Visit note: garden brand, sells only through its own web shop.

They want a robotic lawn mower that works without a buried boundary wire, for owners who set it up alone from the parcel. Volume is 10,000 a year. It will retail at 999 euros, so it has to leave us, packed, for under 400.

What it must do:
- Cut a strip 220 mm wide, with the height set from the phone between at least 35 and 50 mm.
- Run 4 hours and cover 600 m² on one charge.
- Climb a 20 degree lawn.
- See pets and toys in time. If it does touch something, it must notice at 40 N or less.
- Meet EN 50636-2-107. They stress the hand stop, and blades that stand still within two seconds of a lift or tilt.
- Live outdoors from -10 to 55 °C and be hosed down, IP56.

Size: 700 x 550 x 320 mm at most and no more than 14 kg, so that it goes as an ordinary parcel and one person can carry it with one hand.

It must use the brand's existing dock. That has two contact arms 136 mm apart, 156 mm above the ground, with an infrared beacon between them. It gives 25.2 V at 2 A.

Returns hurt them most. The packed mower must survive parcel drops from 0.6 m. Their returns desk must be able to change a scratched outside, a battery, a wheel or blades with hand tools, without disturbing the sealing of the electronics.

Our side: we assemble, machine, weld, bend sheet, paint and print prototypes in-house. Our regular suppliers cover plastics, rubber, castings, forgings, powder metal, extrusions, pressings, springs, electronics, motors and batteries.

**Design reasoning**

## What the lawn asks for

I plan on 12 kg. On 20 degrees the slope pulls back with 12 × 9.81 × sin 20° = 40 N, and rolling in grass adds about 11 N. With 230 mm wheels that is 51 / 2 × 0.115 = 2.9 N m per driven wheel.

Covering 600 m² in 4 hours with a 220 mm cut, a fifth of it lost to overlap and turns, needs 0.24 m/s. I choose 0.3 m/s. A mean draw of 45 W then asks for 180 Wh.

Three knocks set the structure: 300 N on one drive wheel coming off a kerb (2.5 times the whole weight), 160 N on one caster, and 80 N from a branch against the highest part. The last is about all that the driven wheels can push, since they carry some two thirds of the weight.

## Two driven wheels, and a disc ahead of them

Two rear wheels drive and steer by their difference in speed; two casters carry the front. Four driven wheels would grip better, but two more gearmotors and wheels, less the casters, bring the mower to about 12 + 2 × (0.7 + 0.9) - 0.3 = 14.9 kg. That is over the limit, and such wheels scrub the turf when they turn.

The gearmotors lie end to end on the axle line. Each reaches 132 mm inward from its mounting face and they leave only 15 mm between them, so the disc can't sit there. It goes 235 mm ahead of the axle. The price is an uncut edge: the wheels are 498 mm wide over their faces, so (498 - 220) / 2 = 139 mm stays standing along a wall.

## A sealed tub under a loose skin

If the outer shell were also the electronics housing, a scratched panel would mean a broken seal. So a tub and lid hold battery, boards and motors, and the shell is only a skin on eight screws. Its two plugs, for cameras and antenna, sit outside on the lid.

A shell that floats to sense contact is the other common layout. Here it would shake the cameras at every touch. A separate bumper band moves instead, 8 mm back against two springs of 0.97 N/mm. They are fitted 9 mm short of free length, so after 3 mm, where the sensors should trip, the force is 2 × 12 × 0.97 = 23 N. Rubber buffers end the stroke.

## Wheels that don't hang on the gearmotor

The gearmotor is a bought 42 mm planetary unit, 5 N m at 60 rpm and 8 N m at peak. Mowing needs 25 rpm. The wheel's middle lies 62 mm out from its face. Carried on the 8 mm motor shaft, 300 N would bend it with 18.5 N m, or 370 MPa, too much for plain C45.

So each wheel has its own 12 mm stainless shaft in two 6001 bearings, 18 mm between centres. The outer one takes 300 × 29 / 18 = 480 N, a fraction of its static rating. An Oldham coupling of sintered steel joins the two shafts and accepts their offset. The bearing housing is die-cast and bored in one set-up. Flats and a sintered hub drive a PP-GF30 rim with a TPE tread moulded over it.

## Blades that give way, at a height that stays put

A bought 80 W brushless motor turns the disc directly at 3,000 rpm. A belt would allow a smaller motor but adds a wearing part and another bearing. Three blades of 0.6 mm swing on shoulder screws; each pulls outward with 0.0025 kg × 0.0925 m × 314² = 23 N and folds back on a stone.

A shield rises and falls with the disc. Its rim ends 4 mm below the blades, and slots of about 11 mm in front and behind admit grass. Four screws clamp the motor to a cast aluminium carrier, so no plastic creeps under them and heat leaves into the disc's draught.

The carriage slides on two 8 mm rods. One guides in two bushes; the other runs in a slot and only stops rotation. A stepper with a Tr8 x 2 screw lifts it. A force of 120 N needs about 120 × 3.5 mm × (0.15 + 0.09) = 0.10 N m of the motor's 0.26, and carriage and disc weigh about 13 N. The thread's slope of 0.09 is below its usual friction, so the height holds without current. A rubber bellows closes the gap to the tub.

## Stopping when lifted

Each caster stem can drop 16 mm. Its spring pushes with 7 N, less than the 20 N or so that a caster carries, so on level ground it drops only when unloaded. A 20 degree climb shifts weight to the rear wheels; what then stays on each caster has to be worked out, since a false drop stops the blades. When a stem drops, its magnet leaves the sensor in the lid. The stop button and bumper work the same way, through closed walls. A sensor reads "run" only while it sees its magnet, so a broken wire also stops the mower.

The chassis is rigid, and one caster may drop in any hollow. Both together therefore count as a lift at once; a single one counts after a second, or if it drops while the mower is raised. A lift by the handle leaves the casters on the ground, and there the tilt sensor must act.

Braking the disc in two seconds takes about 0.0008 kg m² × 314 / 2 = 0.13 N m, half the motor's rating. After a single caster's delay only one second is left, which takes all of it, but only half of the 0.5 N m that the motor gives at peak.

## Power, sight and leads

Six lithium-ion cells in series, three abreast, give 21.6 V × 9 Ah = 194 Wh, and their full charge is the dock's 25.2 V. A bought stereo camera, two side cameras and a satellite antenna replace the wire. Their computer gives its heat to a finned sink outside the lid.

No lead crosses an endlessly turning joint. The blade motor's leads have slack for 30 mm of travel; the long leads inside run along the tub's sides.

## What 400 euros decides

At 10,000 a year, moulds pay. Shell, panels, pod and bumper are ASA coloured through, which needs no paint. Left and right drive units, wheels and casters use the same pieces, six sensor boards share one layout, and bumper and button share one spring. Flat metal pieces are blanked from strip, and the couplings' hubs and sliders pressed from powder, which spares their milling.

## Building and mending it

Rods, height drive and carriage go into the tub first, then blade motor, hub and shield. The hub precedes the shield, whose skirt would bar the key from its set screw. Drive units enter from the sides and casters from below. Main board, lid, battery, handle, bumper and charging recess follow, then the finished shell, the wheels and finally disc and blades.

The handle seats under two posts of the tub, so lifting presses it against them. About 36 mm is left for fingers.

## Check against the brief

- **Cut:** met; 220 mm wide, 30 to 60 mm high where 35 to 50 is asked. Setting it from the phone is to be tested. The overhung disc may run 2 to 3 mm low in front, to be measured.
- **4 hours, 600 m²:** to be tested; on paper 194 / 45 = 4.3 h, and 760 m² in 4 hours. The 45 W is an estimate, and the drop across the charging diode leaves the pack a little short of full. With only 194 - 180 = 14 Wh to spare, the draw has to be worked out load by load; a MOSFET in the diode's place would help.
- **20 degrees:** torque met, 2.9 of 5 N m. Grip needs a friction of about 0.6 to 0.7: to be tested on wet grass; if the wheels slip, their treads need deeper lugs.
- **No wire, pets and toys:** to be tested, as is set-up by an owner alone; the mower leaves us assembled.
- **Touch at 40 N:** met by calculation for a straight hit on the bumper, 23 N; corners to be tested. To be tested at the wheels, the handle, the shell, the pod and the shield, which have no contact sensor. There the controller reads a touch from the wheel motors' current, corrected for slope: 40 N adds 40 × 0.115 = 4.6 N m over both wheels, or 2.3 N m each, where level grass takes only 11 / 2 × 0.115 = 0.6 N m. On a 20 degree climb that would take 51 + 40 = 91 N, more than the 80 N or so that the wheels can push, so they slip first. Wheels that turn while the cameras see no headway therefore count as a touch too. The trip levels, also in turns, on slipping wheels and at a sudden knock, have to be tested. The shield's combs hang lower than the bumper and meet low roots first, so ribs, webs and a ring stiffen them.
- **EN 50636-2-107, two-second stop:** to be tested. So is the hand stop, whose two-channel circuit must first be worked out to the standard.
- **IP56, -10 to 55 °C:** to be tested. The closed tub's heat at 55 °C has to be worked out, since such cells usually allow discharge only up to 60 °C. The pack charges only between 0 and 45 °C, so in frost or great heat the mower can't recharge. Does the brand accept that it then waits on the dock?
- **Size and mass:** met; 618 x 498 x 282 mm of 700 x 550 x 320, and a planned 12 kg of 14. Going as an ordinary parcel is missed, since a lithium-ion battery over 100 Wh ships as dangerous goods. Will the brand pay a carrier for dangerous goods, or should we work out two separate packs of 194 / 2 = 97 Wh? One-handed carrying is by the rear handle, whose strength is to be tested.
- **Dock:** met in position; contacts 136 mm apart at 156 mm, receiver between them. They lie about 24 mm inside the nose, so the reach of the dock's arms is to be tested.
- **Parcel drops:** to be tested; the packing should hold the tub, not the wheels or pod.
- **Returns desk:** met for shell, wheels and blades, whose eight, five and one screws lie outside the seals. Missed for the battery: the hole for its lead joins its bay to the electronics, so the foam under its cover seals both and must seat again. A sealed connector must close that hole; room for it and a vent for the bay have to be worked out. The model below has neither, which holds up its release. A gearmotor still means opening the lid, because its leads plug into the main board.
- **Cost:** not costed; the packed price must be settled against the 400 euros before release. Shared pieces, unpainted mouldings, blanked plates and powder parts serve it.

design.py (build123d, millimetres) builds the pieces and their assembly, and ends with product, the parts list, where each made piece names the folder of its shop programs. Its other words: bodies: what moves as one, the first standing still; joins: how the copies of a body hold; joints: a tree, each at 0 in the pose drawn; stops: copies that meet at the end of a range; couples: gears, screws, belts and cables; rolls: how it runs on the floor; springs: their two ends; cables: drawn only; order: each copy with the way it comes from, and how far; show: about six seconds of the product at work; along: threaded on before the wire is fixed; slings: cloth or cord fast to two bodies; bends: pressed aside as the other moves; yearly: how many are made in a year; spec: the ratings, loads, sizes and flows of such a product; drives: what moves each axis. Part 1 of 4:

FILE: design.py
"""Robotic lawn mower: two driven rear wheels, two casters, a 220 mm blade disc with powered height, and a camera pod."""

from functools import cache
from math import asin, atan2, cos, degrees, hypot, radians, sin, tan

from build123d import *

# X points forward, Y to the left, Z up; the origin lies on the ground under the middle of the rear axle.

# Mouldings and their screws
WALL, THIN, RIB = 3, 2.5, 1.8
DRAFT, FINE_DRAFT = 1.5, 0.5
SEAM = 0.4
BOSS_D, PILOT_D, CLEAR_D = 8.4, 3.3, 4.6  # for 4.2 thread-forming screws
SMALL_BOSS_D, SMALL_PILOT_D = 6, 2.3  # for 2.9 thread-forming screws
TINY_BOSS_D, TINY_PILOT_D = 5.4, 1.7  # for 2.2 thread-forming screws
SEAT_D = 16  # hollow seats that take a screw's head
M3_CLEAR, M4_CLEAR, M6_CLEAR = 3.4, 4.5, 6.6
INSERT_D, INSERT_L = 5, 8  # M4 heat-set inserts
MAGNET_D, MAGNET_L, LONG_MAGNET_L, GLUE_GAP = 6, 5, 10, 0.15
BEARING_PLAY, JOURNAL_GRIP, SHAFT_RELIEF = 0.01, 0.005, 0.04  # bearing seats H7 and k5; the rest of the shaft lets the rings pass

# Shell; its plan is given at the height of the skirt
SKIRT_Z, TAIL_Z, SHELL_LEAN, ROOF_EDGE_R = 60, 102, 2.5, 3
TAIL_X, NOSE_X = -115, 485
TAIL_CORNER, WAIST, SHOULDER, FLANK, CREASE = (-107, 151), (137, 160), (159, 214), (300, 204), (442, 158)
TAIL_R, WAIST_R, SHOULDER_R = 56, 22, 30
ROOF_Y = (0, 110, 220)
ROOF = [(-135, 246, 218, 188), (-45, 249, 221, 184), (45, 252, 223, 177), (135, 255, 224, 171),
        (225, 250, 220, 169), (315, 238, 212, 165), (405, 216, 198, 160), (495, 180, 173, 150)]  # x, then the heights at ROOF_Y
ARCH = [(-62, TAIL_Z, 8), (-44, 166, 35), (72, 166, 70), (160, 76, 20), (183, SKIRT_Z, 4)]  # x, z, radius
BAND_X, BAND_Z, BAND_R = 277, 124, 30  # the opening for the bumper
GRIP_Y, GRIP_Z, GRIP_R, GRIP_STEP_Y, GRIP_STEP_Z = 83, 158, 24, 38, 166  # the cut-out in the tail
PANEL_Z, PANEL_Y, PANEL_FRONT = 197.5, 105, (22, 60)
PANEL_SCREWS, PANEL_SEAT_Z = [(x, s * y) for x, y in ((-86, 72), (2, 44)) for s in (1, -1)], 208
PORT_Y, PORT_Z, PORT_W, PORT_H, PORT_R = 68, 156, 40, 26, 7
THROAT_W, THROAT_H, FLARE_W, FLARE_H = 34, 23, 44, 28  # each port flares out from its throat
EYE_Z, EYE_W, EYE_H = 159, 11, 15
SHELL_MOUNTS = [(x, s * y, z) for x, y, z in ((-58, 130, 188), (75, 132, 188), (200, 160, 174), (305, 158, 168)) for s in (1, -1)]
RAIN_X, RAIN_Y, RAIN_Z, RAIN_PITCH, RAIN_L, RAIN_W = 178, 26, 245, 9, 20, 11  # two studs in one level dish, left of the ridge

# Hatch over the satellite antenna
HATCH_X, HATCH_L, HATCH_W, HATCH_R, HATCH_TOP, HATCH_FOOT, HATCH_LEAN = 82, 122, 128, 17, 267, 230, 6
WELL_L, WELL_W, WELL_Z, WELL_DRAINS = 94, 106, 238, [(HATCH_X, 45), (HATCH_X, -45)]
HATCH_SCREWS = [(HATCH_X + i * 38, j * 42) for i in (1, -1) for j in (1, -1)]
ANTENNA_D, ANTENNA_H, ANTENNA_SCREWS = 68, 19, [(HATCH_X, 22), (HATCH_X, -22)]
ANTENNA_LEAD_D = 11  # the antenna's SMA plug passes through it
HATCH_PEG, HATCH_PEG_Z = (HATCH_X - 40, 0), WELL_Z - WALL
SPRUE_PAD = (HATCH_X + 50.5, 0, 256)

# Stop button
BUTTON_X, BUTTON_L, BUTTON_W, BUTTON_R, BUTTON_PROUD, BUTTON_TRAVEL = -44, 50, 90, 9, 11, 5
BUTTON_FOOT, BUTTON_RIB_Z, BUTTON_STEM_Z, BUTTON_SPRING_Y = 227, 232.5, 196, 25
SPRING_D, SPRING_WIRE, SPRING_ROOM, SPRING_FREE, SPRING_COILS = 8, 0.8, 9, 44, 10
SPRING_L = BUTTON_RIB_Z - PANEL_Z

# Camera pod, in its own frame: the origin is the middle of the head's back, and it looks a little down
POD = Location((341, 0, 256), (0, 6, 0))
FAIRING_L, FAIRING_REAR_Y, FAIRING_FRONT_Y, FAIRING_R, FAIRING_LEAN, FAIRING_FOOT = 93, 46, 56, 22, 3, -34
FAIRING_REAR_Z, FAIRING_FRONT_Z = -2, 27
PLINTH_X, PLINTH_L, PLINTH_W, PLINTH_Z = -45, 66, 68, -13
FAIRING_SCREWS = [(x, s * 22) for x in (-66, -24) for s in (1, -1)]
POD_LEAD_D, POD_LEAD_X, POD_LEAD_Z = 12, -30, 4
DIMPLE_X, DIMPLE_Y, DIMPLE_D = -42, 37, 6
HEAD_L, HEAD_BACK_Y, HEAD_FRONT_Y, HEAD_TOP, HEAD_BACK_Z, HEAD_FRONT_Z, HEAD_R = 52, 55, 68, 24, -22, -27, 5
HEAD_FLARE = degrees(atan2(HEAD_FRONT_Y - HEAD_BACK_Y, HEAD_L))
VISOR_L, VISOR_H = 10, 9
HEAD_SCREWS, HEAD_BOSS_L = [(s * 30, POD_LEAD_Z) for s in (1, -1)], 10
SIDE_WINDOW_X, SIDE_WINDOW, GLASS_T, SIDE_LENS_D = 23, 24, 1, 9
LENS_Y, LENS_Z, LENS_WINDOW_D, LENS_HOLE_D = 37.5, 3, 29, 21
LENS_SEAL_D, LENS_SEAL_T = 27, 4  # foam that seals each lens to its window
FACE_SCREWS = [(s * 60, z) for s in (1, -1) for z in (17, -19.5)]
CAMERA_SCREWS, CAMERA_GAP = [(s * 21, z) for s in (1, -1) for z in (17, -19.5)], 3
CAMERA_SEAT = HEAD_L - THIN - CAMERA_GAP
FACE_DRAIN_Y = 40

# Bumper
BUMPER_X, BUMPER_FOOT, BUMPER_TOP, BUMPER_PROUD, BUMPER_R, BUMPER_TRAVEL = 288, 62, 121, 4.5, 27, 8
BUMPER_AHEAD, BUMPER_CORNER_R = 4, 40
COMB_SLOTS, COMB_PITCH, COMB_W, COMB_TOP = 7, 30, 19, 93
BUMPER_POSTS = [(x, s * y) for x, y in ((449, 28), (340, 163)) for s in (1, -1)]
POST_D, POST_FIN, SPIGOT_D, POST_BRACE, POST_WASHER_T = 10.5, 22, 7.4, 20, 1.2
SLOT_WIDTHS = (7.9, 7.9, 13, 13)  # the front pair guides; the rear pair lets the bumper swing when a corner or a flank is hit
GUSSET_FOOT, GUSSET_LEAN, SHELF_EDGE, SHELF_Y = 3, 23, 432, 141
BEAM_X, BEAM_Y, BEAM_FOOT, BUFFER_Y, BUFFER_Z, BUFFER_D, BUFFER_H = 435.5, 86, 99, 75, 108.5, 16, 8  # a beam under the shelf carries two rubber buffers
BUMPER_SPRING_Y, BUMPER_SPRING_END = 62, 459
BUMPER_MAGNET_X, BUMPER_MAGNET_Y, BUMPER_MAGNET_Z = 362, 145.5, 125  # the middle of the magnet on each side

# Handle
HANDLE_X, HANDLE_Y, HANDLE_BAR, HANDLE_FOOT, HANDLE_TOP, HANDLE_R = -125, 80, 18, 104, 125, 15
HANDLE_POST_D, HANDLE_EDGE_R = 14, 7
HANDLE_SEAT, HANDLE_RIBS, HANDLE_RIB_PITCH = 6, 11, 12

# Drive wheels, along their own axis from the middle of the mower
WHEEL_R, TREAD_R, RIM_R = 115, 106, 103
AXLE_Z = WHEEL_R
TREAD_IN, TREAD_OUT = 171, 231.5
LUGS, LUG_ROOT, LUG_TIP, LUG_RAMP = 15, 10, 6, 4
BELT_R, BELT_IN, BELT_OUT, NOTCH_Z, NOTCH_W, TREAD_CROWN = 110.5, 190, 207, 198, (36, 12), 203  # the raised belt, notched between the inner lugs
INNER_LUG, OUTER_LUG = (TREAD_IN + 1, BELT_OUT), (NOTCH_Z, TREAD_OUT)  # where each begins and ends
TREAD_KEYS, KEY_W, KEY_H = 8, 6, 1.2
FACE_R, FACE_RING_R, FACE_RING, FACE_FLOOR, FACE_SPOKE, FACE_BOSS = 104, 93, 236, 230, 239, 249
SPOKES, SPOKE_W, SPOKE_END, BOSS_R, BADGE_R = 8, 31, 90, 65, 28
FACE_SCREW_R, FACE_SEAT, FACE_FOOT = 70, 224, 205
DISH_R, DISH_Z = 57, 207
HUB_AF, HUB_L, HUB_FLATS, WHEEL_RIB_Z = 22, 16, 10, 222

# Tub and lid; the plan is given at the rim
TUB_REAR, TUB_FRONT, TUB_Y, TUB_WIDE = -87, 425, 112, 138
TUB_PLAN = [(TUB_REAR, TUB_Y, 22), (122, TUB_Y, 25), (172, TUB_WIDE, 25), (402, TUB_WIDE, 25), (TUB_FRONT, 109, 25)]
RIM_Z, REAR_FLOOR, FRONT_FLOOR, STEP_X, STEP_RUN = 160, 72, 92, 122, 8
TAIL_FINS, FIN_PITCH, FIN_X, FIN_Z = 9, 20, -57, 100
SCOOP_X, SCOOP_Y, SCOOP_TOP, SCOOP_R = -70, 56, 148, 10  # room for the fingers ahead of the handle
CORD_D, GROOVE_W, GROOVE_H, FLANGE_W = 4, 5, 3, 7
HANDLE_SCREWS = [(TUB_REAR - 10, s * (HANDLE_Y - HANDLE_BAR / 2)) for s in (1, -1)]
LID_SCREWS = [(x, s * y) for x, y in ((-42, TUB_Y + 10), (46, TUB_Y + 10), (141, 133.5), (250, TUB_WIDE + 10), (368, TUB_WIDE + 10), (TUB_FRONT + 10, 42)) for s in (1, -1)]
LID_TOP, LID_FRONT_TOP, LID_RAMP, LID_LEAN, LID_INSET = 190, 179, (272, 295), 8, 2.3
POD_SOCKET, DOCK_SOCKET, ANTENNA_SOCKET, VENT = (314, -72, LID_FRONT_TOP), (314, 72, LID_FRONT_TOP), (HATCH_X, 0, LID_TOP), (365, -74, LID_FRONT_TOP)
SOCKET_D, SMA_D, VENT_D = 16, 6.35, 12  # M16 x 1.5 of an M12 panel socket, 1/4-36 of an SMA jack, M12 x 1.5
SOCKET_FACE, SOCKET_TAIL, PLUG_REACH, PLUG_BEND, PLUG_ARM, SMA_FACE, SMA_TAIL, SMA_REACH, SMA_PLUG_L = 10, 13, 8.5, 26, 29, 11, 12, 4.5, 18
PANEL_CORD, PANEL_GROOVE_W, PANEL_GROOVE_H = 1, 1.3, 0.8  # each of these parts, and the main switch, has an O-ring in its flange
LID_HOLES = [(POD_SOCKET, SOCKET_D), (DOCK_SOCKET, SOCKET_D), (ANTENNA_SOCKET, SMA_D), (VENT, VENT_D)]
LID_TAB = (225, TUB_WIDE + 15.5)  # it takes the gate
SWITCH_AT, SWITCH_D = (-40, -84), 19
GASKET_T, GASKET_GAP, GASKET_W = 1.5, 1.2, 4
CRADLE_X, CRADLE_Y, CRADLE_Z, CRADLE_TOP = 268, (70, 108), 135, 152  # the harness lies in two cradles

# Battery
PACK_X, PACK_L, PACK_W, PACK_H, PACK_Z = 63, 70, 114, 58, 79
BAY_L, BAY_W, BAY_MOUTH_W, BAY_TOP, PACK_LEAD = 74, 118, 152, 139.5, (88, 30)
STRAP_W, STRAP_T, STRAP_Y, PAD_T, PACK_SOCKET_H = 18, 1.5, 68, 3.5, 8
SIDE_PAD_T, STRAP_PAD_W, STRAP_PAD_T = 2, 26, 1.5  # foam on the pack's four sides takes up its scatter; rubber keeps it off the strap
STRAP_Z = PACK_Z - STRAP_PAD_T
FOAM_T, FOAM_GAP = 3, 2  # the cover's gasket is closed-cell foam, soft enough not to bow the cover
COVER_SCREWS = [(PACK_X + s * 46, 0) for s in (1, -1)] + [(PACK_X + i * 27, j * 86) for i in (1, -1) for j in (1, -1)]

# Drive units, along the axle from the middle of the mower
GEARBOX_D, GEARBOX_L, CAN_L, ENCODER_L, GEAR_PILOT_D, GEAR_PCD = 42, 50, 67, 14, 25, 32
MOTOR_SHAFT_D, MOTOR_FLAT, GEAR_SHAFT_L, FLAT_L, MOTOR_LEADS = 8, 3, 22, 16, [(5, 11), (-5, 11)]
PAD_Y, PAD_BORE, PAD_PCD, PLATE_D, PLATE_T, SLIDE_X = 139.5, 43.5, 66, 78, 2, 33
HOUSING_FLANGE, HOUSING_END = 5, 204.5
SHAFT_D, BEARING_D, BEARING_W, BEARING_AT, SPACER_L = 12, 28, 8, 168, 10  # 6001
CLIP_AT = BEARING_AT + 2 * BEARING_W + SPACER_L
BORE_GROOVE_D, BORE_GROOVE_W, SHAFT_GROOVE_D, SHAFT_GROOVE_W = 29.4, 1.3, 11.5, 1.1  # DIN 472 and DIN 471
SHOULDER_D, SEAL_W, SEAL_GRIP = 16.5, 7, 0.1
COUPLING_D, COUPLING_L, SLIDER_T, SLIDER_BORE, TONGUE_W, TONGUE_H, COUPLING_PLAY, COUPLING_GAP = 20, 13.5, 3, 9, 5, 3.4, 0.1, 0.3  # an Oldham coupling
COUPLING_AT = PAD_Y + GEAR_SHAFT_L - FLAT_L
SLIDER_AT = COUPLING_AT + COUPLING_L + COUPLING_GAP
SHAFT_AT = SLIDER_AT + SLIDER_T + COUPLING_GAP
SHAFT_END, SHAFT_TAP, SHAFT_DRILL = DISH_Z + HUB_L - 0.2, 14, 17

# Cutter, about its own axis and at the middle of its travel
CUTTER_X, CUT_D, CUT_Z, HEIGHT_TRAVEL = 235, 220, 45, 15
BLADES, BLADE_L, BLADE_W, BLADE_T, BLADE_HEEL, BLADE_HOLE, BLADE_BEVEL = 3, 35, 18, 0.6, 9, 6.4, 20
PIVOT_R = CUT_D / 2 - BLADE_L + BLADE_HEEL
DISC_R, DISC_RIM_Z, DISC_Z, DISC_PCD = 92, CUT_Z + 1.2, 53, 24
HUB_D, HUB_T, HUB_PILOT_D, HUB_FOOT, FLINGER_IN, FLINGER_OUT, FLINGER_H = 40, 9, 14, 51, 30, 34, 3
HUB_Z, SET_SCREW_L = DISC_Z + WALL, 6
SHIELD = [(60, 65), (78, 65, 15), (104, 58, 10), (113.6, 50, 5), (114.2, CUT_Z - 4)]  # its underside: radius, height, rounding; the skirt ends below the blades
SHIELD_SLOTS, SHIELD_PITCH, SHIELD_SLOT_W, SHIELD_COMB_R = 11, 18, 11, 100  # combs in front and behind let grass through, but no finger
TOOTH_WEB = [(87, 64), (97, 52.5), (111, 50.5, 4), (115, 46.5), (114, 52), (104, 59)]  # a web under each tooth of the combs: radius, height, rounding
TOOTH_RIB_R, TOOTH_RIB_TOP, SHIELD_RING_R, SHIELD_RING_Z = 120.2, 55, 96.5, 52  # a rib on each tooth's back, and a ring that ties the webs together
SHIELD_SCREWS = [(i * 54, j * 38) for i in (1, -1) for j in (1, -1)]
CARRIER_R, CARRIER_FLAT_R, CARRIER_POST_D, CARRIER_PEG = 72, 44, 8, (-28, 0)
CUP_Z, CUP_D, CUP_FLANGE_Z, CUP_RIM_Z = 74, 72, 153, 161
BLADE_MOTOR_D, BLADE_MOTOR_L, BLADE_MOTOR_PCD, BLADE_SEAL_D = 57, 62, 45, 22
O_RING_D, O_RING_CORD, O_RING_SEAT = CARRIER_POST_D, 1.5, 1.2  # round each of the carrier's posts
BLADE_SHAFT_L = CUP_Z + WALL - HUB_FOOT
COLLAR_D, COLLAR_TOP, CUFF_H, FOLDS, FOLD_R, BELLOWS_T = 85, 106, 9, 3, 52, 1.2
TIE_W, TIE_T, TIE_SQUEEZE, LIP_H = 4.8, 1.3, 0.2, 1.4
ROD_X, ROD_Y, ROD_D, ROD_SOCKET_Z, ROD_TAP, ROD_DRILL, ROD_KNURL = -57, 47, 8, 114, 10, 13, 17
ROD_RIB_BEHIND, ROD_RIB_AHEAD, ROD_RIB_TOP = 44, 25, ROD_SOCKET_Z - 2  # a rib along X keeps each rod's socket upright
GUIDE_LOW, GUIDE_HIGH = ROD_SOCKET_Z + HEIGHT_TRAVEL + 1, 162
GUIDE_SLOT_L, GUIDE_SLOT_W = 10, ROD_D + 0.2
ROD_TOP = GUIDE_HIGH + 1 + HEIGHT_TRAVEL
BRIDGE_W = 14
LEAD_X, LEAD_D, LEAD, LEAD_L, NUT_Z, NUT_PCD, NUT_BARREL = -79, 8, 2, 54, 164, 16, 10.2  # Tr8 x 2
STEPPER_Z, STEPPER_SIDE, STEPPER_L, STEPPER_PITCH, STEPPER_PILOT, STEPPER_BOSS_Y = 130, 42.3, 34, 31, 22, 30  # NEMA 17
CUP_MAGNET = (-34, -34.5)

# Casters, about their swivel axes
CASTERS = [(392, 105), (392, -105)]
CASTER_R, CASTER_W, CASTER_HUB_W, TRAIL, CASTER_PIN_D, CASTER_DROP = 40, 24, 24, 20, 6, 16
CASTER_BEARING_D, CASTER_BEARING_W, CASTER_GRIP = 22, 7, 0.08  # 608
FORK_GAP, FORK_T, CROWN_Z, CROWN_T, FORK_BOSS_D, FORK_TOP = 26, 4, 83, 5, 18, 107
FORK_W = FORK_GAP + 2 * FORK_T
STEM_D, STEM_FOOT, STEM_COLLAR_D, STEM_TOP = 10, 86, 15, 161
SLEEVE_D, SLEEVE_BORE, SLEEVE_FOOT, SLEEVE_TOP, SLEEVE_EARS = 17.6, 10.1, 109, 133, [(0, 22.5), (0, -22.5)]
SLEEVE_SEAT, STEM_CLIP_Z = SLEEVE_FOOT + WALL, SLEEVE_TOP + CASTER_DROP
POCKET_L, POCKET_W, TOWER_TOP = 22, 55, 165  # each caster stands in a closed tower of the tub
DROP_SPRING_D, DROP_SPRING_FREE, DROP_SPRING_COILS, DROP_SPRING_Z = 13.5, 36, 6, STEM_CLIP_Z + 1
DROP_SPRING_L = TOWER_TOP - THIN - DROP_SPRING_Z

# Charging recess
PORT_BACK, CONTACT_W, CONTACT_H, CONTACT_T, RECEIVER_D, RECEIVER_L, RECEIVER_AT = 446, 32, 18, 0.8, 10, 12, 464

# Boards
BOARD_T = 1.6
BOARD_X, BOARD_Z, BOARD_L, BOARD_W = 5, 151, 132, 140
BOARD_HOLES = [(i * 45, j * 55) for i in (1, -1) for j in (1, -1)]
HALL_X0, HALL_X1, HALL_W, HALL_SCREW_X, HALL_PEG_X, HALL_PLUG_X, HALL_STANDOFF = -11, 26, 16, 10, -7.5, 20, 5.5
HALLS = [(CUTTER_X + CUP_MAGNET[0], CUP_MAGNET[1], LID_TOP, -60), *((x, y, LID_FRONT_TOP, 180) for x, y in CASTERS)]  # under the lid for height zero and lift: x, y, top of the lid, heading
HALL_HOLE_D = 2.7
STOP_HALL_X, STOP_HALL_Z, STOP_SCREW_Y = BUTTON_X + 11.2, BUTTON_STEM_Z - 1.5, 12  # the stop's board stands in a closed turret of the lid, beside the magnet
BUMPER_HALL_X, BUMPER_HALL_Y = BUMPER_MAGNET_X - 5.5, 132.4  # the bumper's two boards stand in slots at the side walls
COMPUTER_X, COMPUTER_L, COMPUTER_W, COMPUTER_H, SPREADER_L, SPREADER_W = 365, 90, 70, 13, 54, 48  # it hangs under the lid, with its heat spreader in a window
SINK_L, SINK_BASE, SINK_FIN, SINK_FIN_H, SINK_PITCH, THERMAL_T, THERMAL_GAP = 90, 3.5, 1.8, 18, 8, 2, 1.5
SINK_FINS = [k * SINK_PITCH for k in range(-6, 7) if abs(k) != 5]
SINK_SCREWS, SINK_Z = [(i * 28, j * 5 * SINK_PITCH) for i in (1, -1) for j in (1, -1)], LID_FRONT_TOP + FOAM_GAP
COMPUTER_Z = SINK_Z - THERMAL_GAP - COMPUTER_H
COMPUTER_HOLES = [(i * 41, j * 31) for i in (1, -1) for j in (1, -1)]
# The main board's sockets: x and y from its middle, and heading
SOCKETS = {"battery": (58, 30, 90), "switch": (58, 44, 90), "charge": (58, 58, 90), "blade": (58, -12, 270), "blade sensors": (-60, -54, 90),
           "left motor": (-14, 62, 0), "right motor": (-14, -62, 180), "left encoder": (-31, 64, 0), "right encoder": (-31, -64, 0),
           "stepper": (20, -65.5, 0), "computer": (24, 64, 0), "stop": (-60, 0, 90), "height zero": (-60, -39, 90), "left bumper": (-60, 13, 90),
           "right bumper": (-60, -13, 90), "left lift": (-60, 26, 90), "right lift": (-60, -26, 90), "dock": (-60, 39, 90), "rain": (-60, 52, 90)}


def slope(angle):
    return tan(radians(angle))


def pin(d, z0, z1, draft=0.0):
    """A round boss or core about Z, d across at z0, that narrows by its draft on the way to z1."""
    way = Plane((0, 0, z0), x_dir=(1, 0, 0), z_dir=(0, 0, 1 if z1 > z0 else -1))
    if not draft:
        return Solid.make_cylinder(d / 2, abs(z1 - z0), way)
    return Solid.make_cone(d / 2, d / 2 - abs(z1 - z0) * slope(draft), abs(z1 - z0), way)


def boss(d, tip, root, draft=FINE_DRAFT):
    """A round boss that is d across at its tip and grows toward its root."""
    return pin(d, tip, root, -draft)


def pilot(mouth, end, d=PILOT_D):
    """The cored hole for a thread-forming screw."""
    return pin(d + 0.1, mouth, end, FINE_DRAFT)


def block(x0, x1, y0, y1, z0, z1):
    return Solid.make_box(abs(x1 - x0), abs(y1 - y0), abs(z1 - z0), Plane((min(x0, x1), min(y0, y1), min(z0, z1))))


def outline(corners):
    """A face in XY through corners (x, y) or (x, y, radius)."""
    clockwise = sum(a[0] * b[1] - a[1] * b[0] for a, b in zip(corners, [*corners[1:], corners[0]])) < 0
    face = Face(Wire.make_polygon([c[:2] for c in (corners[::-1] if clockwise else corners)]))
    for x, y, r in (c for c in corners if len(c) > 2 and c[2]):
        face = face.fillet_2d(r, [face.vertices().sort_by_distance((x, y, 0))[0]])
    return face


def both_sides(corners):
    """The corners of a left half, followed by those of the right half."""
    return [*corners, *((c[0], -c[1], *c[2:]) for c in reversed(corners))]


def oblong(length, width, r=0, x=0, y=0):
    return outline([(x + i * length / 2, y + j * width / 2, r) for i, j in ((1, 1), (-1, 1), (-1, -1), (1, -1))])


def grown(face, by):
    return Face(face.outer_wire().offset_2d(by, kind=Kind.INTERSECTION)) if by else face


def prism(face, z0, z1, draft=0.0):
    """The face, laid at z0 and drawn to z1; its sides lean in by the draft."""
    solid = Solid.extrude(Pos(0, 0, z0) * face, (0, 0, z1 - z0))
    sides = [f for f in solid.faces() if abs(f.normal_at().Z) < 0.5]
    return solid.draft(sides, Plane((0, 0, z0), z_dir=(0, 0, z1 - z0)), draft) if draft else solid


def rib(a, b, root, tip, t=RIB):
    """A drafted rib from a to b in plan, t thick at its tip."""
    face = oblong(hypot(b[0] - a[0], b[1] - a[1]), t + 2 * abs(tip - root) * slope(FINE_DRAFT))
    place = Location(((a[0] + b[0]) / 2, (a[1] + b[1]) / 2, 0), (0, 0, degrees(atan2(b[1] - a[1], b[0] - a[0]))))
    return place * prism(face, root, tip, FINE_DRAFT)


def across(face, reach=300):
    """A side view (x, z), drawn right through along Y."""
    return Solid.extrude(Plane.XZ.offset(-reach) * face, (0, -2 * reach, 0))


def along(face, x0, x1, draft=0.0):
    """A front view (y, z), drawn along X."""
    return Plane.YZ * prism(face, x0, x1, draft)


def turned(corners):
    """A half section (r, z), turned about Z."""
    return Solid.revolve(Plane.XZ * outline(corners), 360, Axis.Z)


def ring_of(radius, count, start=0):
    return [(radius * cos(radians(start + k * 360 / count)), radius * sin(radians(start + k * 360 / count))) for k in range(count)]


# The skin


@cache
def shell_plan():
    flip = lambda p: (p[0], -p[1])
    with BuildSketch() as plan:
        with BuildLine():
            ThreePointArc(flip(TAIL_CORNER), (TAIL_X, 0), TAIL_CORNER)
            ThreePointArc(CREASE, (NOSE_X, 0), flip(CREASE))
            for side in (tuple, flip):
                Polyline(side(TAIL_CORNER), side(WAIST), side(SHOULDER))
                ThreePointArc(side(SHOULDER), side(FLANK), side(CREASE))
        make_face()
        for corner, r in ((TAIL_CORNER, TAIL_R), (WAIST, WAIST_R), (SHOULDER, SHOULDER_R)):
            fillet([plan.vertices().sort_by_distance((*p, 0))[0] for p in (corner, flip(corner))], r)
    return plan.face()


@cache
def under_roof(drop=0):
    """All that lies under the gabled roof, or so far below it."""
    sections = []
    for x, *heights in ROOF:
        left, right = ([Vector(x, s * y, z - drop) for y, z in zip(ROOF_Y, heights)] for s in (1, -1))
        foot = [left[-1], Vector(x, ROOF_Y[-1], 0), Vector(x, -ROOF_Y[-1], 0), right[-1]]
        sections.append(Wire([Edge.make_spline(left), *(Edge.make_line(a, b) for a, b in zip(foot, foot[1:])), Edge.make_spline(right[::-1])]))
    return Solid.make_loft(sections)


@cache
def shell_walls(inset=0):
    """The leaning walls of the shell as a solid, from under the skirt to above the roof."""
    below = 10
    return prism(grown(shell_plan(), below * slope(SHELL_LEAN) - inset), SKIRT_Z - below, HATCH_TOP, SHELL_LEAN)


@cache
def shell_body():
    with BuildPart() as body:
        add(shell_walls())
        add(under_roof(), mode=Mode.INTERSECT)
        eaves = [e for e in body.edges() if e.bounding_box().min.Z > BAND_Z and e.bounding_box().size.Y > 1]
        fillet(eaves, ROOF_EDGE_R)
    return body.part


@cache
def shell_room():
    return shell_walls(WALL) & under_roof(WALL)


def panel_recess(more=0):
    """The room of the tail panel in the shell, or so much more all round."""
    plan = outline(both_sides([(TAIL_X - 20, PANEL_Y), (TAIL_X + 16, PANEL_Y), PANEL_FRONT]))
    top = HATCH_TOP
    return prism(grown(plan, more + (top - PANEL_Z - 20) * slope(DRAFT)), top, PANEL_Z - more, DRAFT)


def antenna_well(more=0):
    return prism(oblong(WELL_L + 2 * more, WELL_W + 2 * more, 8 + more, HATCH_X), HATCH_TOP, WELL_Z - more, DRAFT)


def rain_dish(more=0):
    return prism(oblong(RAIN_L + 2 * more, RAIN_W + 2 * more, 5 + more, RAIN_X, RAIN_Y), RAIN_Z - more, HATCH_TOP, -10)


def rain_studs():
    return [(RAIN_X + s * RAIN_PITCH / 2, RAIN_Y) for s in (1, -1)]


def turret_plan(more=0):
    """The lid's turret round the stop's Hall board."""
    return oblong(7.6 + 2 * more, HALL_W + 4.8 + 2 * more, 1.5 + more, STOP_HALL_X)


def pod_plinth(less=0):
    lean, foot = 8, FAIRING_FOOT
    spread = 2 * (PLINTH_Z - foot) * slope(lean) - 2 * less
    return POD * prism(oblong(PLINTH_L + spread, PLINTH_W + spread, 12 - less, PLINTH_X), foot, PLINTH_Z - less, lean)


def skirt_cuts():
    """The wheel arches, the opening for the bumper and the cut-out for the handle."""
    low = SKIRT_Z - 20
    side = outline([(TAIL_X - 20, low), (TAIL_X - 20, TAIL_Z), *ARCH, (BAND_X - 1, SKIRT_Z, 9), (BAND_X + 2, BAND_Z, BAND_R), (NOSE_X + 20, BAND_Z), (NOSE_X + 20, low)])
    grip = [(GRIP_Y + 12, TAIL_Z - 5), (GRIP_Y + 12, TAIL_Z), (GRIP_Y, TAIL_Z, 6), (GRIP_Y - 2, GRIP_Z, GRIP_R), (GRIP_STEP_Y + 7, GRIP_Z, 6), (GRIP_STEP_Y, GRIP_STEP_Z, 5)]
    return [across(side), along(outline([*grip, *((-c[0], *c[1:]) for c in reversed(grip))]), TAIL_X - 10, TAIL_X + 20)]


def nose_radius():
    bulge = NOSE_X - CREASE[0]
    return (CREASE[1] ** 2 + bulge ** 2) / (2 * bulge)


def port_flare(side):
    """The funnel round a charging port, square to the nose."""
    r, turn = nose_radius(), degrees(asin(PORT_Y / nose_radius()))
    skin = Pos(NOSE_X - r, 0, PORT_Z) * Rot(0, 0, side * turn) * Pos(r - (PORT_Z - SKIRT_Z) * slope(SHELL_LEAN), 0) * Rot(0, -SHELL_LEAN, 0) * Plane.YZ.location
    sections = [Pos(0, 0, z) * oblong(w, h, PORT_R) for w, h, z in ((FLARE_W + 1, FLARE_H + 0.5, 0.2), (THROAT_W - 2, THROAT_H - 1, 0.4 - WALL))]
    return skin * Solid.make_loft([s.outer_wire() for s in sections])


def nose_windows():
    """The two charging ports and the dock receiver's eye, which a slide forms."""
    flare, start = 3, NOSE_X + 5
    windows = [oblong(THROAT_W + 2, THROAT_H + 2, PORT_R, s * PORT_Y, PORT_Z) for s in (1, -1)] + [oblong(EYE_W + 1, EYE_H + 1, 4, 0, EYE_Z)]
    return [along(w, start, start - 32, flare) for w in windows] + [port_flare(s) for s in (1, -1)]


def shell_holes():
    """What passes through the roof: screws, studs, leads, rain from the well, the button's stem and the lid's turret."""
    holes = [Pos(x, y) * pin(CLEAR_D, PANEL_SEAT_Z - WALL - 1, PANEL_SEAT_Z + 1) for x, y in PANEL_SCREWS]
    well = [(p, CLEAR_D) for p in HATCH_SCREWS] + [(p, M3_CLEAR) for p in ANTENNA_SCREWS] + [(p, 5) for p in WELL_DRAINS] + [((HATCH_X, 0), ANTENNA_LEAD_D), (HATCH_PEG, 4)]
    holes += [Pos(*p) * pin(d, WELL_Z - WALL - 1, WELL_Z + 1) for p, d in well]
    pod = [(p, CLEAR_D + 0.6) for p in FAIRING_SCREWS] + [((POD_LEAD_X, 0), POD_LEAD_D)]
    holes += [Pos((POD * Pos(*p, PLINTH_Z - WALL / 2)).position) * pin(d, -WALL, WALL) for p, d in pod]
    holes += [Pos(*p) * pin(M3_CLEAR, RAIN_Z - WALL - 1, RAIN_Z + 1) for p in rain_studs()]
    return holes + [Pos(BUTTON_X, 0) * pin(MAGNET_D + 4.4, PANEL_Z - WALL - 1, PANEL_Z + 1), prism(turret_plan(1), PANEL_Z - WALL - 1, PANEL_Z + 1, 1)]


@cache
def shell_outside():
    """The shell as one solid, with all that the cavity of its mould forms."""
    with BuildPart() as shell:
        add(shell_body())
        add([panel_recess(), antenna_well(), rain_dish()], mode=Mode.SUBTRACT)
        add(pod_plinth() & shell_walls())
        with Locations(SPRUE_PAD[:2]):
            add(boss(6, SPRUE_PAD[2], SPRUE_PAD[2] - WALL, DRAFT))
        with Locations(*PANEL_SCREWS):
            add(boss(SEAT_D, PANEL_SEAT_Z, PANEL_Z - 1, 3))
        with Locations(*[(BUTTON_X, s * BUTTON_SPRING_Y) for s in (1, -1)]):  # spring guides, which also stop the button
            add(boss(SPRING_ROOM + 3.6, BUTTON_FOOT - BUTTON_TRAVEL, PANEL_Z - 1))
            add(boss(SPRING_ROOM, PANEL_Z, BUTTON_FOOT), mode=Mode.SUBTRACT)
    return shell.part


@cache
def shell_inside():
    """The room under the shell, less its bosses."""
    with BuildPart() as room:
        add(shell_room())
        add([panel_recess(WALL), antenna_well(WALL), rain_dish(WALL)], mode=Mode.SUBTRACT)
        add(pod_plinth(WALL))
        with Locations(*PANEL_SCREWS):
            add(boss(SEAT_D - 2 * THIN, PANEL_SEAT_Z - WALL, PANEL_Z - WALL - 1, 3))
        for x, y, z in SHELL_MOUNTS:
            add(Pos(x, y) * (boss(BOSS_D, z, z + 40) - pilot(z, z + 40)), mode=Mode.SUBTRACT)
    return room.part


def make_shell():
    with BuildPart() as shell:
        add(shell_outside())
        add(shell_inside(), mode=Mode.SUBTRACT)
        add(skirt_cuts(), mode=Mode.SUBTRACT)
        add(nose_windows() + shell_holes(), mode=Mode.SUBTRACT)
    return shell.part


def button_plan(more=0):
    return oblong(BUTTON_L + 2 * more, BUTTON_W + 2 * more, BUTTON_R + more, BUTTON_X)


def make_tail_panel():
    collar_z, top = BUTTON_FOOT + THIN, HATCH_TOP
    with BuildPart() as inside:
        add(prism(button_plan(SEAM + RIB + 1.2), top, collar_z, 1))
        with Locations(*PANEL_SCREWS):
            add(boss(BOSS_D, PANEL_SEAT_Z, top))
            add(pilot(PANEL_SEAT_Z, top), mode=Mode.SUBTRACT)
    with BuildPart() as panel:
        add(shell_body())
        add(panel_recess(-SEAM), mode=Mode.INTERSECT)
        add(shell_room() - inside.part, mode=Mode.SUBTRACT)
        add(prism(button_plan(SEAM), BUTTON_FOOT, top, 1), mode=Mode.SUBTRACT)
    return panel.part


@cache
def button_body():
    with BuildPart() as cap:
        add(prism(button_plan(), BUTTON_FOOT, HATCH_TOP, 1))
        add(under_roof(-BUTTON_PROUD), mode=Mode.INTERSECT)
        fillet([e for e in cap.edges() if e.bounding_box().min.Z > BUTTON_FOOT + 5 and abs(e.center().Y) > 1], 3)
    return cap.part


def make_stop_button():
    with BuildPart() as inside:  # rib, spring cups and the magnet's stem
        add(rib((BUTTON_X, -BUTTON_W / 2), (BUTTON_X, BUTTON_W / 2), HATCH_TOP, BUTTON_RIB_Z, 1.4))
        with Locations(*[(BUTTON_X, s * BUTTON_SPRING_Y) for s in (1, -1)]):
            add(boss(SPRING_ROOM + 3.6, BUTTON_FOOT, HATCH_TOP) - pin(SPRING_ROOM + 0.5, BUTTON_FOOT, HATCH_TOP, FINE_DRAFT))
        with Locations((BUTTON_X, 0)):
            add(boss(MAGNET_D + 3, BUTTON_STEM_Z, HATCH_TOP))
            add([pin(MAGNET_D + GLUE_GAP, BUTTON_STEM_Z, BUTTON_STEM_Z + MAGNET_L), pin(MAGNET_D - 0.6, BUTTON_STEM_Z + MAGNET_L, HATCH_TOP, FINE_DRAFT)], mode=Mode.SUBTRACT)
    hollow = prism(button_plan(-THIN), BUTTON_FOOT - 1, HATCH_TOP, 1) & under_roof(THIN - BUTTON_PROUD)
    with BuildPart() as button:
        add(button_body())
        add(prism(button_plan(THIN), BUTTON_FOOT, BUTTON_FOOT + THIN))  # the flange that the panel keeps
        add(hollow, mode=Mode.SUBTRACT)
        add(inside.part & under_roof(1 - BUTTON_PROUD) & prism(button_plan(-1.5), BUTTON_STEM_Z, HATCH_TOP))
    return button.part


@cache
def hatch_body():
    with BuildPart() as body:
        add(prism(oblong(HATCH_L, HATCH_W, HATCH_R, HATCH_X), HATCH_FOOT, HATCH_TOP, HATCH_LEAN))
        chamfer(body.faces().sort_by(Axis.Z)[-1].edges(), 2)
        add(prism(oblong(HATCH_L - 26, HATCH_W - 26, 6, HATCH_X), HATCH_TOP, HATCH_TOP - 0.5), mode=Mode.SUBTRACT)  # the shallow field on top
    return body.part


def make_hatch():
    with BuildPart() as hatch:
        add(hatch_body())
        add(prism(oblong(HATCH_L - 2 * THIN, HATCH_W - 2 * THIN, HATCH_R - THIN, HATCH_X), HATCH_FOOT, HATCH_TOP - WALL, HATCH_LEAN), mode=Mode.SUBTRACT)
        add(under_roof(-0.2), mode=Mode.SUBTRACT)
        with Locations(*HATCH_SCREWS):
            add(boss(BOSS_D, WELL_Z, HATCH_TOP - WALL))
            add(pilot(WELL_Z, HATCH_TOP - WALL), mode=Mode.SUBTRACT)
        with Locations(HATCH_PEG):  # it takes the gate and clocks the hatch
            add(boss(3, HATCH_PEG_Z, HATCH_TOP - WALL))
    return hatch.part


@cache
def fairing_body(less=0):
    """The fairing as a solid; its front, where the head seats, stands square."""
    plan = outline(both_sides([(-FAIRING_L, FAIRING_REAR_Y, FAIRING_R), (20, FAIRING_FRONT_Y + 2)]))
    rise = (FAIRING_FRONT_Z - FAIRING_REAR_Z) / FAIRING_L
    side = [(-FAIRING_L - 5, FAIRING_FOOT), (-FAIRING_L - 5, FAIRING_REAR_Z - 5 * rise - less), (-4 - 1.3 * less, FAIRING_FRONT_Z - 4 * rise - less), (-1.3 * less, HEAD_TOP - 1 - less), (-less, FAIRING_FOOT)]
    with BuildPart() as body:
        add(prism(grown(plan, -less), FAIRING_FOOT, FAIRING_FRONT_Z + 5, FAIRING_LEAN))
        add(across(outline(side)), mode=Mode.INTERSECT)
        if not less:
            fillet([e for e in body.faces().sort_by(SortBy.AREA).filter_by(lambda f: f.normal_at().Z > 0.9)[-1].edges() if e.center().X < -8], 1.5)
    return body.part


def make_pod_fairing():
    rise = degrees(atan2(FAIRING_FRONT_Z - FAIRING_REAR_Z, FAIRING_L))
    with BuildPart() as inside:
        with Locations(*FAIRING_SCREWS):
            add(boss(BOSS_D, PLINTH_Z, FAIRING_FRONT_Z))
            add(pilot(PLINTH_Z, FAIRING_FRONT_Z), mode=Mode.SUBTRACT)
    with BuildPart() as fairing:
        add(fairing_body())
        add(fairing_body(THIN) - inside.part, mode=Mode.SUBTRACT)
        add(POD.inverse() * under_roof(-0.2), mode=Mode.SUBTRACT)
        with Locations(*[Location((DIMPLE_X, s * DIMPLE_Y, FAIRING_FRONT_Z + DIMPLE_X * slope(rise)), (0, -rise, 0)) for s in (1, -1)]):
            add(boss(DIMPLE_D - 1, -0.8, 1, 30), mode=Mode.SUBTRACT)
        for y, z in HEAD_SCREWS:
            add(Plane.YZ * Pos(y, z) * boss(BOSS_D, HEAD_BOSS_L, 0))
            add(Plane.YZ * Pos(y, z) * pilot(HEAD_BOSS_L, -2 * THIN), mode=Mode.SUBTRACT)
        add(Plane.YZ * Pos(0, POD_LEAD_Z) * pin(2 * POD_LEAD_D, -2 * THIN, 0), mode=Mode.SUBTRACT)
    return fairing.part


@cache
def head_body(less=0):
    """The camera head as a solid, drawn on to the tip of the visor."""
    end = HEAD_L + VISOR_L + less
    wide, low = HEAD_BACK_Y + end * slope(HEAD_FLARE), HEAD_BACK_Z + (HEAD_FRONT_Z - HEAD_BACK_Z) * end / HEAD_L
    with BuildPart() as body:
        add(prism(outline(both_sides([(0, HEAD_BACK_Y - less), (end, wide - less)])), low, HEAD_TOP + 5))
        add(across(outline([(0, HEAD_BACK_Z + less), (0, HEAD_TOP - 1 - less), (end, HEAD_TOP - less), (end, low + less)])), mode=Mode.INTERSECT)
        fillet([e for e in body.edges() if e.bounding_box().size.X > HEAD_L], HEAD_R - less)
        if less:
            split(bisect_by=Plane.YZ.offset(less))
    return body.part


def side_window(side):
    """The middle of a side window on the head's skin; its Z points out."""
    at = (SIDE_WINDOW_X, side * (HEAD_BACK_Y + SIDE_WINDOW_X * slope(HEAD_FLARE)), 0)
    return Plane(at, x_dir=(0, 0, 1), z_dir=(-sin(radians(HEAD_FLARE)), side * cos(radians(HEAD_FLARE)), 0)).location


def side_window_cuts(side):
    """The glass's seat and the hole behind it, which a slide forms."""
    seat = side_window(side) * prism(oblong(SIDE_WINDOW + 1.6, SIDE_WINDOW + 1.6, 4), 1, -GLASS_T, HEAD_FLARE + 2)
    return [seat, Pos(side_window(side).position) * Rot(side * 90, 0, 0) * pin(SIDE_LENS_D + 4, -2, 5)]


def head_front_cut():
    low = HEAD_FRONT_Z - 5
    return across(outline([(HEAD_L, low), (HEAD_L, HEAD_TOP - VISOR_H), (HEAD_L + VISOR_L, HEAD_TOP - VISOR_H + 3), (HEAD_L + 20, HEAD_TOP - VISOR_H + 3), (HEAD_L + 20, low)]))


def make_camera_housing():
    seat = HEAD_L - THIN
    with BuildPart() as inside:
        for y, z in FACE_SCREWS:
            add(Plane.YZ * Pos(y, z) * (boss(TINY_BOSS_D, seat, 0) - pilot(seat, seat - 9, TINY_PILOT_D)))
    with BuildPart() as housing:
        add(head_body())
        add(head_body(THIN) - inside.part, mode=Mode.SUBTRACT)
        add(head_front_cut(), mode=Mode.SUBTRACT)
        for y, z in HEAD_SCREWS:  # sockets for the fairing's bosses
            place = Plane.YZ * Pos(y, z)
            add(place * boss(BOSS_D + 4.4, HEAD_BOSS_L + THIN, 1))
            add([place * boss(BOSS_D + 0.3, HEAD_BOSS_L, 0), place * pin(CLEAR_D, HEAD_BOSS_L, HEAD_BOSS_L + THIN)], mode=Mode.SUBTRACT)
        add(Plane.YZ * Pos(0, POD_LEAD_Z) * pin(POD_LEAD_D, 0, THIN), mode=Mode.SUBTRACT)
        for side in (1, -1):
            add(side_window_cuts(side), mode=Mode.SUBTRACT)
    return housing.part


def make_camera_face():
    seat = HEAD_L - THIN
    with BuildPart() as face:
        add(section(head_body(THIN + 0.2), Plane.YZ.offset(seat), mode=Mode.PRIVATE))
        extrude(amount=THIN, dir=(1, 0, 0))
        for y, z in CAMERA_SCREWS:
            add(Plane.YZ * Pos(y, z) * boss(4.6, seat - CAMERA_GAP, seat))
        for y, z in CAMERA_SCREWS + FACE_SCREWS:
            add(Plane.YZ * Pos(y, z) * pin(2.4, seat - CAMERA_GAP, HEAD_L), mode=Mode.SUBTRACT)
        for side in (1, -1):
            place = Plane.YZ * Pos(side * LENS_Y, LENS_Z)
            add([place * boss(LENS_WINDOW_D + 0.3, HEAD_L - GLASS_T, HEAD_L, 30), place * pin(LENS_HOLE_D, seat, HEAD_L)], mode=Mode.SUBTRACT)
            add(along(oblong(4, 3, 1, side * FACE_DRAIN_Y, HEAD_FRONT_Z + THIN), seat, HEAD_L), mode=Mode.SUBTRACT)  # a drain; the cameras are potted, and sealed to their windows
    return face.part


def make_lens_seal():
    with BuildPart() as seal:
        with BuildSketch():
            Circle(LENS_SEAL_D / 2)
            Circle(LENS_HOLE_D / 2 - 0.5, mode=Mode.SUBTRACT)
        extrude(amount=LENS_SEAL_T)
    return seal.part


@cache
def wheel_relief():
    """The outside of the wheel's face as a solid: ring, spokes and eight-sided boss."""
    base = FACE_FLOOR - 10
    with BuildPart() as relief:
        add(turned([(0, base), (FACE_R, base), (FACE_R, FACE_RING, 1.5), (FACE_RING_R, FACE_RING), (FACE_RING_R - 5, FACE_FLOOR), (0, FACE_FLOOR)]))
        add(prism(outline(ring_of(BOSS_R, SPOKES)), FACE_FLOOR, FACE_BOSS, 36))
        with PolarLocations(0, SPOKES, 180 / SPOKES):
            add(prism(outline(both_sides([(BADGE_R, SPOKE_W / 2 + 3), (SPOKE_END, SPOKE_W / 2 - 3)])), FACE_FLOOR - 1, FACE_SPOKE, 45))
    return relief.part


def make_wheel_face():
    with BuildPart() as face:
        add(wheel_relief())
        add(Pos(0, 0, -WALL) * wheel_relief() & pin(2 * (FACE_R - THIN), 0, FACE_BOSS), mode=Mode.SUBTRACT)
        add(pin(2 * FACE_R + 2, 0, TREAD_OUT) - pin(2 * FACE_RING_R + 4, 0, TREAD_OUT), mode=Mode.SUBTRACT)
        add(prism(outline(ring_of(BADGE_R, SPOKES)), FACE_BOSS, FACE_BOSS - 0.8, 40), mode=Mode.SUBTRACT)
        with PolarLocations(FACE_SCREW_R, 4):
            add([boss(12.4, FACE_SEAT, FACE_FLOOR - 1, DRAFT), boss(BOSS_D + 0.6, FACE_FOOT, FACE_SEAT)])
            add([boss(8.8, FACE_SEAT + THIN, FACE_FLOOR + 2, DRAFT), boss(CLEAR_D, FACE_FOOT, FACE_FLOOR)], mode=Mode.SUBTRACT)
    return face.part


def tread_key():
    return prism(oblong(2 * (KEY_H + 0.5), KEY_W, 0, RIM_R - 0.5), TREAD_IN, TREAD_IN + 30, FINE_DRAFT)


def tread_lug(first, last):
    """A lug that is widest at the crown; its inner end slopes."""
    section = outline(both_sides([(TREAD_R - 1.5, LUG_ROOT / 2), (WHEEL_R, LUG_TIP / 2, 0.8)]))
    ramp = across(outline([(TREAD_R, first), (WHEEL_R + 1, first + LUG_RAMP), (WHEEL_R + 1, first)]), LUG_ROOT)
    return prism(section, TREAD_CROWN, first, FINE_DRAFT) + prism(section, TREAD_CROWN, last, FINE_DRAFT) - ramp


def make_tread():
    narrow, (mouth, floor) = (TREAD_OUT - TREAD_IN) * slope(FINE_DRAFT), NOTCH_W
    with BuildPart() as belt:
        add(turned([(TREAD_R - 1.5, BELT_IN), (BELT_R - 0.2, BELT_IN + 1.5), (BELT_R, TREAD_CROWN), (BELT_R - 0.1, BELT_OUT), (TREAD_R - 1.5, BELT_OUT)]))
        with PolarLocations(0, LUGS):
            add(along(outline([(-mouth / 2, BELT_IN - 1), (mouth / 2, BELT_IN - 1), (floor / 2, NOTCH_Z - 0.5), (-floor / 2, NOTCH_Z - 0.5)]), RIM_R, WHEEL_R, -6), mode=Mode.SUBTRACT)
    with BuildPart() as tread:  # moulded over the rim
        add(turned([(RIM_R, TREAD_IN), (TREAD_R - 0.5, TREAD_IN), (TREAD_R, TREAD_CROWN), (TREAD_R - 0.5, TREAD_OUT), (RIM_R - narrow, TREAD_OUT)]))
        add(belt.part)
        for start, ends in ((0, OUTER_LUG), (180 / LUGS, INNER_LUG)):
            with PolarLocations(0, LUGS, start):
                add(tread_lug(*ends))
        with PolarLocations(0, TREAD_KEYS):
            add(tread_key(), mode=Mode.SUBTRACT)
    return tread.part

def make_wheel_rim():
    back, narrow, end = TREAD_IN - WALL, (TREAD_OUT - TREAD_IN) * slope(FINE_DRAFT), TREAD_OUT - 0.5
    hub_end = DISH_Z + HUB_L
    with BuildPart() as rim:
        add(turned([(0, DISH_Z), (DISH_R - 4, DISH_Z, 5), (DISH_R, back, 6), (TREAD_R - 1, back), (TREAD_R - 1, TREAD_IN), (RIM_R, TREAD_IN), (RIM_R - narrow, end),
                    (RIM_R - WALL, end), (RIM_R - WALL - 0.7, TREAD_IN, 1.5), (DISH_R + 2.8, TREAD_IN, 3), (DISH_R - 1.2, DISH_Z + WALL, 7), (0, DISH_Z + WALL)]))
        add(prism(grown(outline(ring_of(HUB_AF / 2 / cos(radians(30)), 6)), WALL + 0.3), DISH_Z + 1, hub_end + WALL, 1))
        web = rib((HUB_AF / 2 + 2, 0), (RIM_R - 2, 0), TREAD_IN - 1, WHEEL_RIB_Z, 1.5) - turned([(0, 0), (DISH_R + 1.5, 0), (DISH_R + 1.5, TREAD_IN - 1), (DISH_R - 2.5, DISH_Z + 1), (0, DISH_Z + 1)])
        with PolarLocations(0, SPOKES, 180 / SPOKES):
            add(web)
        with PolarLocations(0, TREAD_KEYS):
            add(tread_key())
        with PolarLocations(FACE_SCREW_R, 4):
            add([boss(BOSS_D, FACE_FOOT, TREAD_IN - 1), rib((0, 0), (RIM_R - 2 - FACE_SCREW_R, 0), TREAD_IN - 1, FACE_FOOT - 6, 1.5)])
            add(pilot(FACE_FOOT, TREAD_IN), mode=Mode.SUBTRACT)
        add([prism(outline(ring_of((HUB_AF + 0.3) / 2 / cos(radians(30)), 6)), DISH_Z, hub_end, FINE_DRAFT), pin(M6_CLEAR, hub_end, hub_end + WALL)], mode=Mode.SUBTRACT)
    return rim.part


def bumper_plan(less=0):
    plan = grown(shell_plan(), BUMPER_PROUD - less)
    corners = [plan.vertices().sort_by_distance((CREASE[0], s * CREASE[1], 0))[0] for s in (1, -1)]
    return Pos(BUMPER_AHEAD, 0) * plan.fillet_2d(BUMPER_CORNER_R - less, corners)


@cache
def bumper_body(less=0):
    with BuildPart() as body:
        add(prism(bumper_plan(less), BUMPER_FOOT, BUMPER_TOP - less, SHELL_LEAN))
        if not less:
            fillet(body.faces().sort_by(Axis.Z)[-1].edges(), 2.5)
    return body.part


def bumper_opening():
    """The room that the bumper's shelf leaves for the tub."""
    shelf_x = BUMPER_X + BUMPER_R + 4
    return prism(outline(both_sides([(0, 250), (shelf_x - 14, 250), (shelf_x - 14, 196), (shelf_x, 182, 6), (shelf_x, SHELF_Y, 6), (409, SHELF_Y, 10), (SHELF_EDGE, 112, 10)])), BUMPER_TOP + 10, BUMPER_FOOT)


def bumper_ends():
    return across(outline([(BUMPER_X - 4, 0), (BUMPER_X + 3, BUMPER_TOP + 1.5, BUMPER_R), (NOSE_X + 20, BUMPER_TOP + 1.5), (NOSE_X + 20, 0)]))


def comb_gussets():
    """A gusset behind each tooth of the comb, from its foot up to the shelf and back to the beam."""
    clear = Pos(NOSE_X + BUMPER_AHEAD - nose_radius(), 0) * pin(2 * (nose_radius() + BUMPER_PROUD - WALL - GUSSET_FOOT), BUMPER_FOOT, BEAM_FOOT, GUSSET_LEAN)
    teeth = [(k - COMB_SLOTS / 2) * COMB_PITCH for k in range(1, COMB_SLOTS)]
    return [(rib((BEAM_X, y), (NOSE_X + 10, y), BUMPER_TOP, BUMPER_FOOT) & bumper_body(1)) - clear for y in teeth]


def make_bumper():
    spring_z = BUMPER_TOP + SPRING_ROOM / 2
    slot = outline([(-COMB_W / 2 - 0.5, BUMPER_FOOT - 1), (0.5 - COMB_W / 2, COMB_TOP, 8.5), (COMB_W / 2 - 0.5, COMB_TOP, 8.5), (COMB_W / 2 + 0.5, BUMPER_FOOT - 1)])
    with BuildPart() as bumper:
        add(bumper_body())
        add([bumper_body(WALL), bumper_opening() & prism(bumper_plan(WALL + 0.3), BUMPER_FOOT, BUMPER_TOP + 5, SHELL_LEAN)], mode=Mode.SUBTRACT)
        add(bumper_ends(), mode=Mode.INTERSECT)
        with GridLocations(0, COMB_PITCH, 1, COMB_SLOTS):
            add(along(slot, CREASE[0], NOSE_X + 10), mode=Mode.SUBTRACT)
        add(comb_gussets())  # they lie in the shade behind the slots
        add(rib((BEAM_X + 1, -BEAM_Y), (BEAM_X + 1, BEAM_Y), BUMPER_TOP - 1, BEAM_FOOT, 2))
        with BuildSketch(Plane.XY.offset(BUMPER_TOP)):  # slots for the tub's posts, longer than the stroke, so that a hit never ends on a post
            for (x, y), width in zip(BUMPER_POSTS, SLOT_WIDTHS):
                with Locations((x + BUMPER_TRAVEL / 2 + 1, y)):
                    RectangleRounded(BUMPER_TRAVEL + 2 + SPIGOT_D, width, SPIGOT_D / 2 - 0.2)
        extrude(amount=-WALL, mode=Mode.SUBTRACT)
        with Locations(*[(BUMPER_SPRING_END, s * BUMPER_SPRING_Y) for s in (1, -1)]):  # spring cradles
            add(prism(oblong(14, SPRING_ROOM + 4.4, 1, -4.5), BUMPER_TOP - 1, spring_z + 4, 1))
            add(prism(oblong(20, SPRING_ROOM + 0.2, 0, -10 + 0.08), spring_z + 5, BUMPER_TOP, FINE_DRAFT), mode=Mode.SUBTRACT)
        with Locations(*[(BUMPER_MAGNET_X, s * BUMPER_MAGNET_Y) for s in (1, -1)]):  # each magnet lies in a trough along the tub's side
            r, half, brim = (MAGNET_D + GLUE_GAP) / 2, (LONG_MAGNET_L + GLUE_GAP) / 2, BUMPER_MAGNET_Z + MAGNET_D / 2 + 1
            add(prism(oblong(LONG_MAGNET_L + 2.8, MAGNET_D + 2.8, 1), BUMPER_TOP - 1, brim, FINE_DRAFT))
            add([Plane.YZ * Pos(0, BUMPER_MAGNET_Z) * pin(2 * r, -half, half), prism(oblong(2 * half, 2 * r), BUMPER_MAGNET_Z, brim, -FINE_DRAFT)], mode=Mode.SUBTRACT)
    return bumper.part


@cache
def handle_body(less=0):
    front, inner = TUB_REAR + 0.5, HANDLE_Y - HANDLE_BAR
    plan = outline(both_sides([(HANDLE_X, HANDLE_Y, HANDLE_R), (front, HANDLE_Y), (front, inner), (HANDLE_X + HANDLE_BAR, inner, 6)]))
    with BuildPart() as body:
        add(prism(grown(plan, -less), HANDLE_FOOT, HANDLE_TOP - less, DRAFT))
        fillet([e for e in body.faces().sort_by(Axis.Z)[-1].edges() if e.center().X < front - less - 2], HANDLE_EDGE_R - less)
    return body.part


def make_handle():
    with BuildPart() as handle:
        add(handle_body())
        add(handle_body(WALL), mode=Mode.SUBTRACT)
        for y in ((k - HANDLE_RIBS // 2) * HANDLE_RIB_PITCH for k in range(HANDLE_RIBS)):  # flush, and closer than a finger is wide
            add(rib((HANDLE_X, y), (HANDLE_X + HANDLE_BAR + 3, y), HANDLE_TOP, HANDLE_FOOT) & handle_body(1))
        with Locations(*HANDLE_SCREWS):  # a boss ties both walls of each arm together, and seats on the tub's post
            add([boss(HANDLE_BAR - 2 * THIN, HANDLE_TOP - HANDLE_SEAT, HANDLE_TOP - 3), boss(HANDLE_POST_D, HANDLE_TOP, HANDLE_TOP - 4)])
            add(pin(CLEAR_D, HANDLE_TOP - HANDLE_SEAT, HANDLE_TOP), mode=Mode.SUBTRACT)
    return handle.part


# The chassis


def tub_plan(more=0):
    return grown(outline(both_sides(TUB_PLAN)), more)


def on_axle(side):
    """The frame of a drive unit and its wheel, left (1) or right (-1): Z points out along the axle."""
    return Location((0, 0, AXLE_Z), (-90 * side, 0, 0))


def wall_behind(x, y, deep=1.5):
    """The point in the tub's wall that lies nearest to a boss outside it."""
    near = tub_plan(-deep).outer_wire().closest_points((x, y, 0))[0]
    return near.X, near.Y


def finger_scoop(more=0):
    return prism(oblong(60, 2 * (SCOOP_Y + more), SCOOP_R + more, SCOOP_X + more - 30), REAR_FLOOR, SCOOP_TOP + more, DRAFT)


@cache
def tub_body(less=0):
    side = [(TUB_REAR - 5, RIM_Z + 5), (TUB_REAR - 5, FIN_Z + 7 + 1.4 * less), (FIN_X + 0.4 * less, REAR_FLOOR + less, 5), (STEP_X - 0.7 * less, REAR_FLOOR + less, 5 - less),
            (STEP_X + STEP_RUN - 0.7 * less, FRONT_FLOOR + less, 3 + less), (TUB_FRONT + 5, FRONT_FLOOR + less), (TUB_FRONT + 5, RIM_Z + 5)]
    with BuildPart() as body:
        add(prism(tub_plan(-less), RIM_Z, REAR_FLOOR - 5, DRAFT))
        add(across(outline(side)), mode=Mode.INTERSECT)
        add(finger_scoop(less), mode=Mode.SUBTRACT)
    return body.part


def battery_bay(more=0):
    """The room for the pack and the shallow mouth under it, or so much more all round."""
    room = lambda width, top: prism(oblong(BAY_L + 2 * more, width + 2 * more, 3 + more, PACK_X), REAR_FLOOR, top + more, 1)
    return room(BAY_W, BAY_TOP) + room(BAY_MOUTH_W, STRAP_Z)
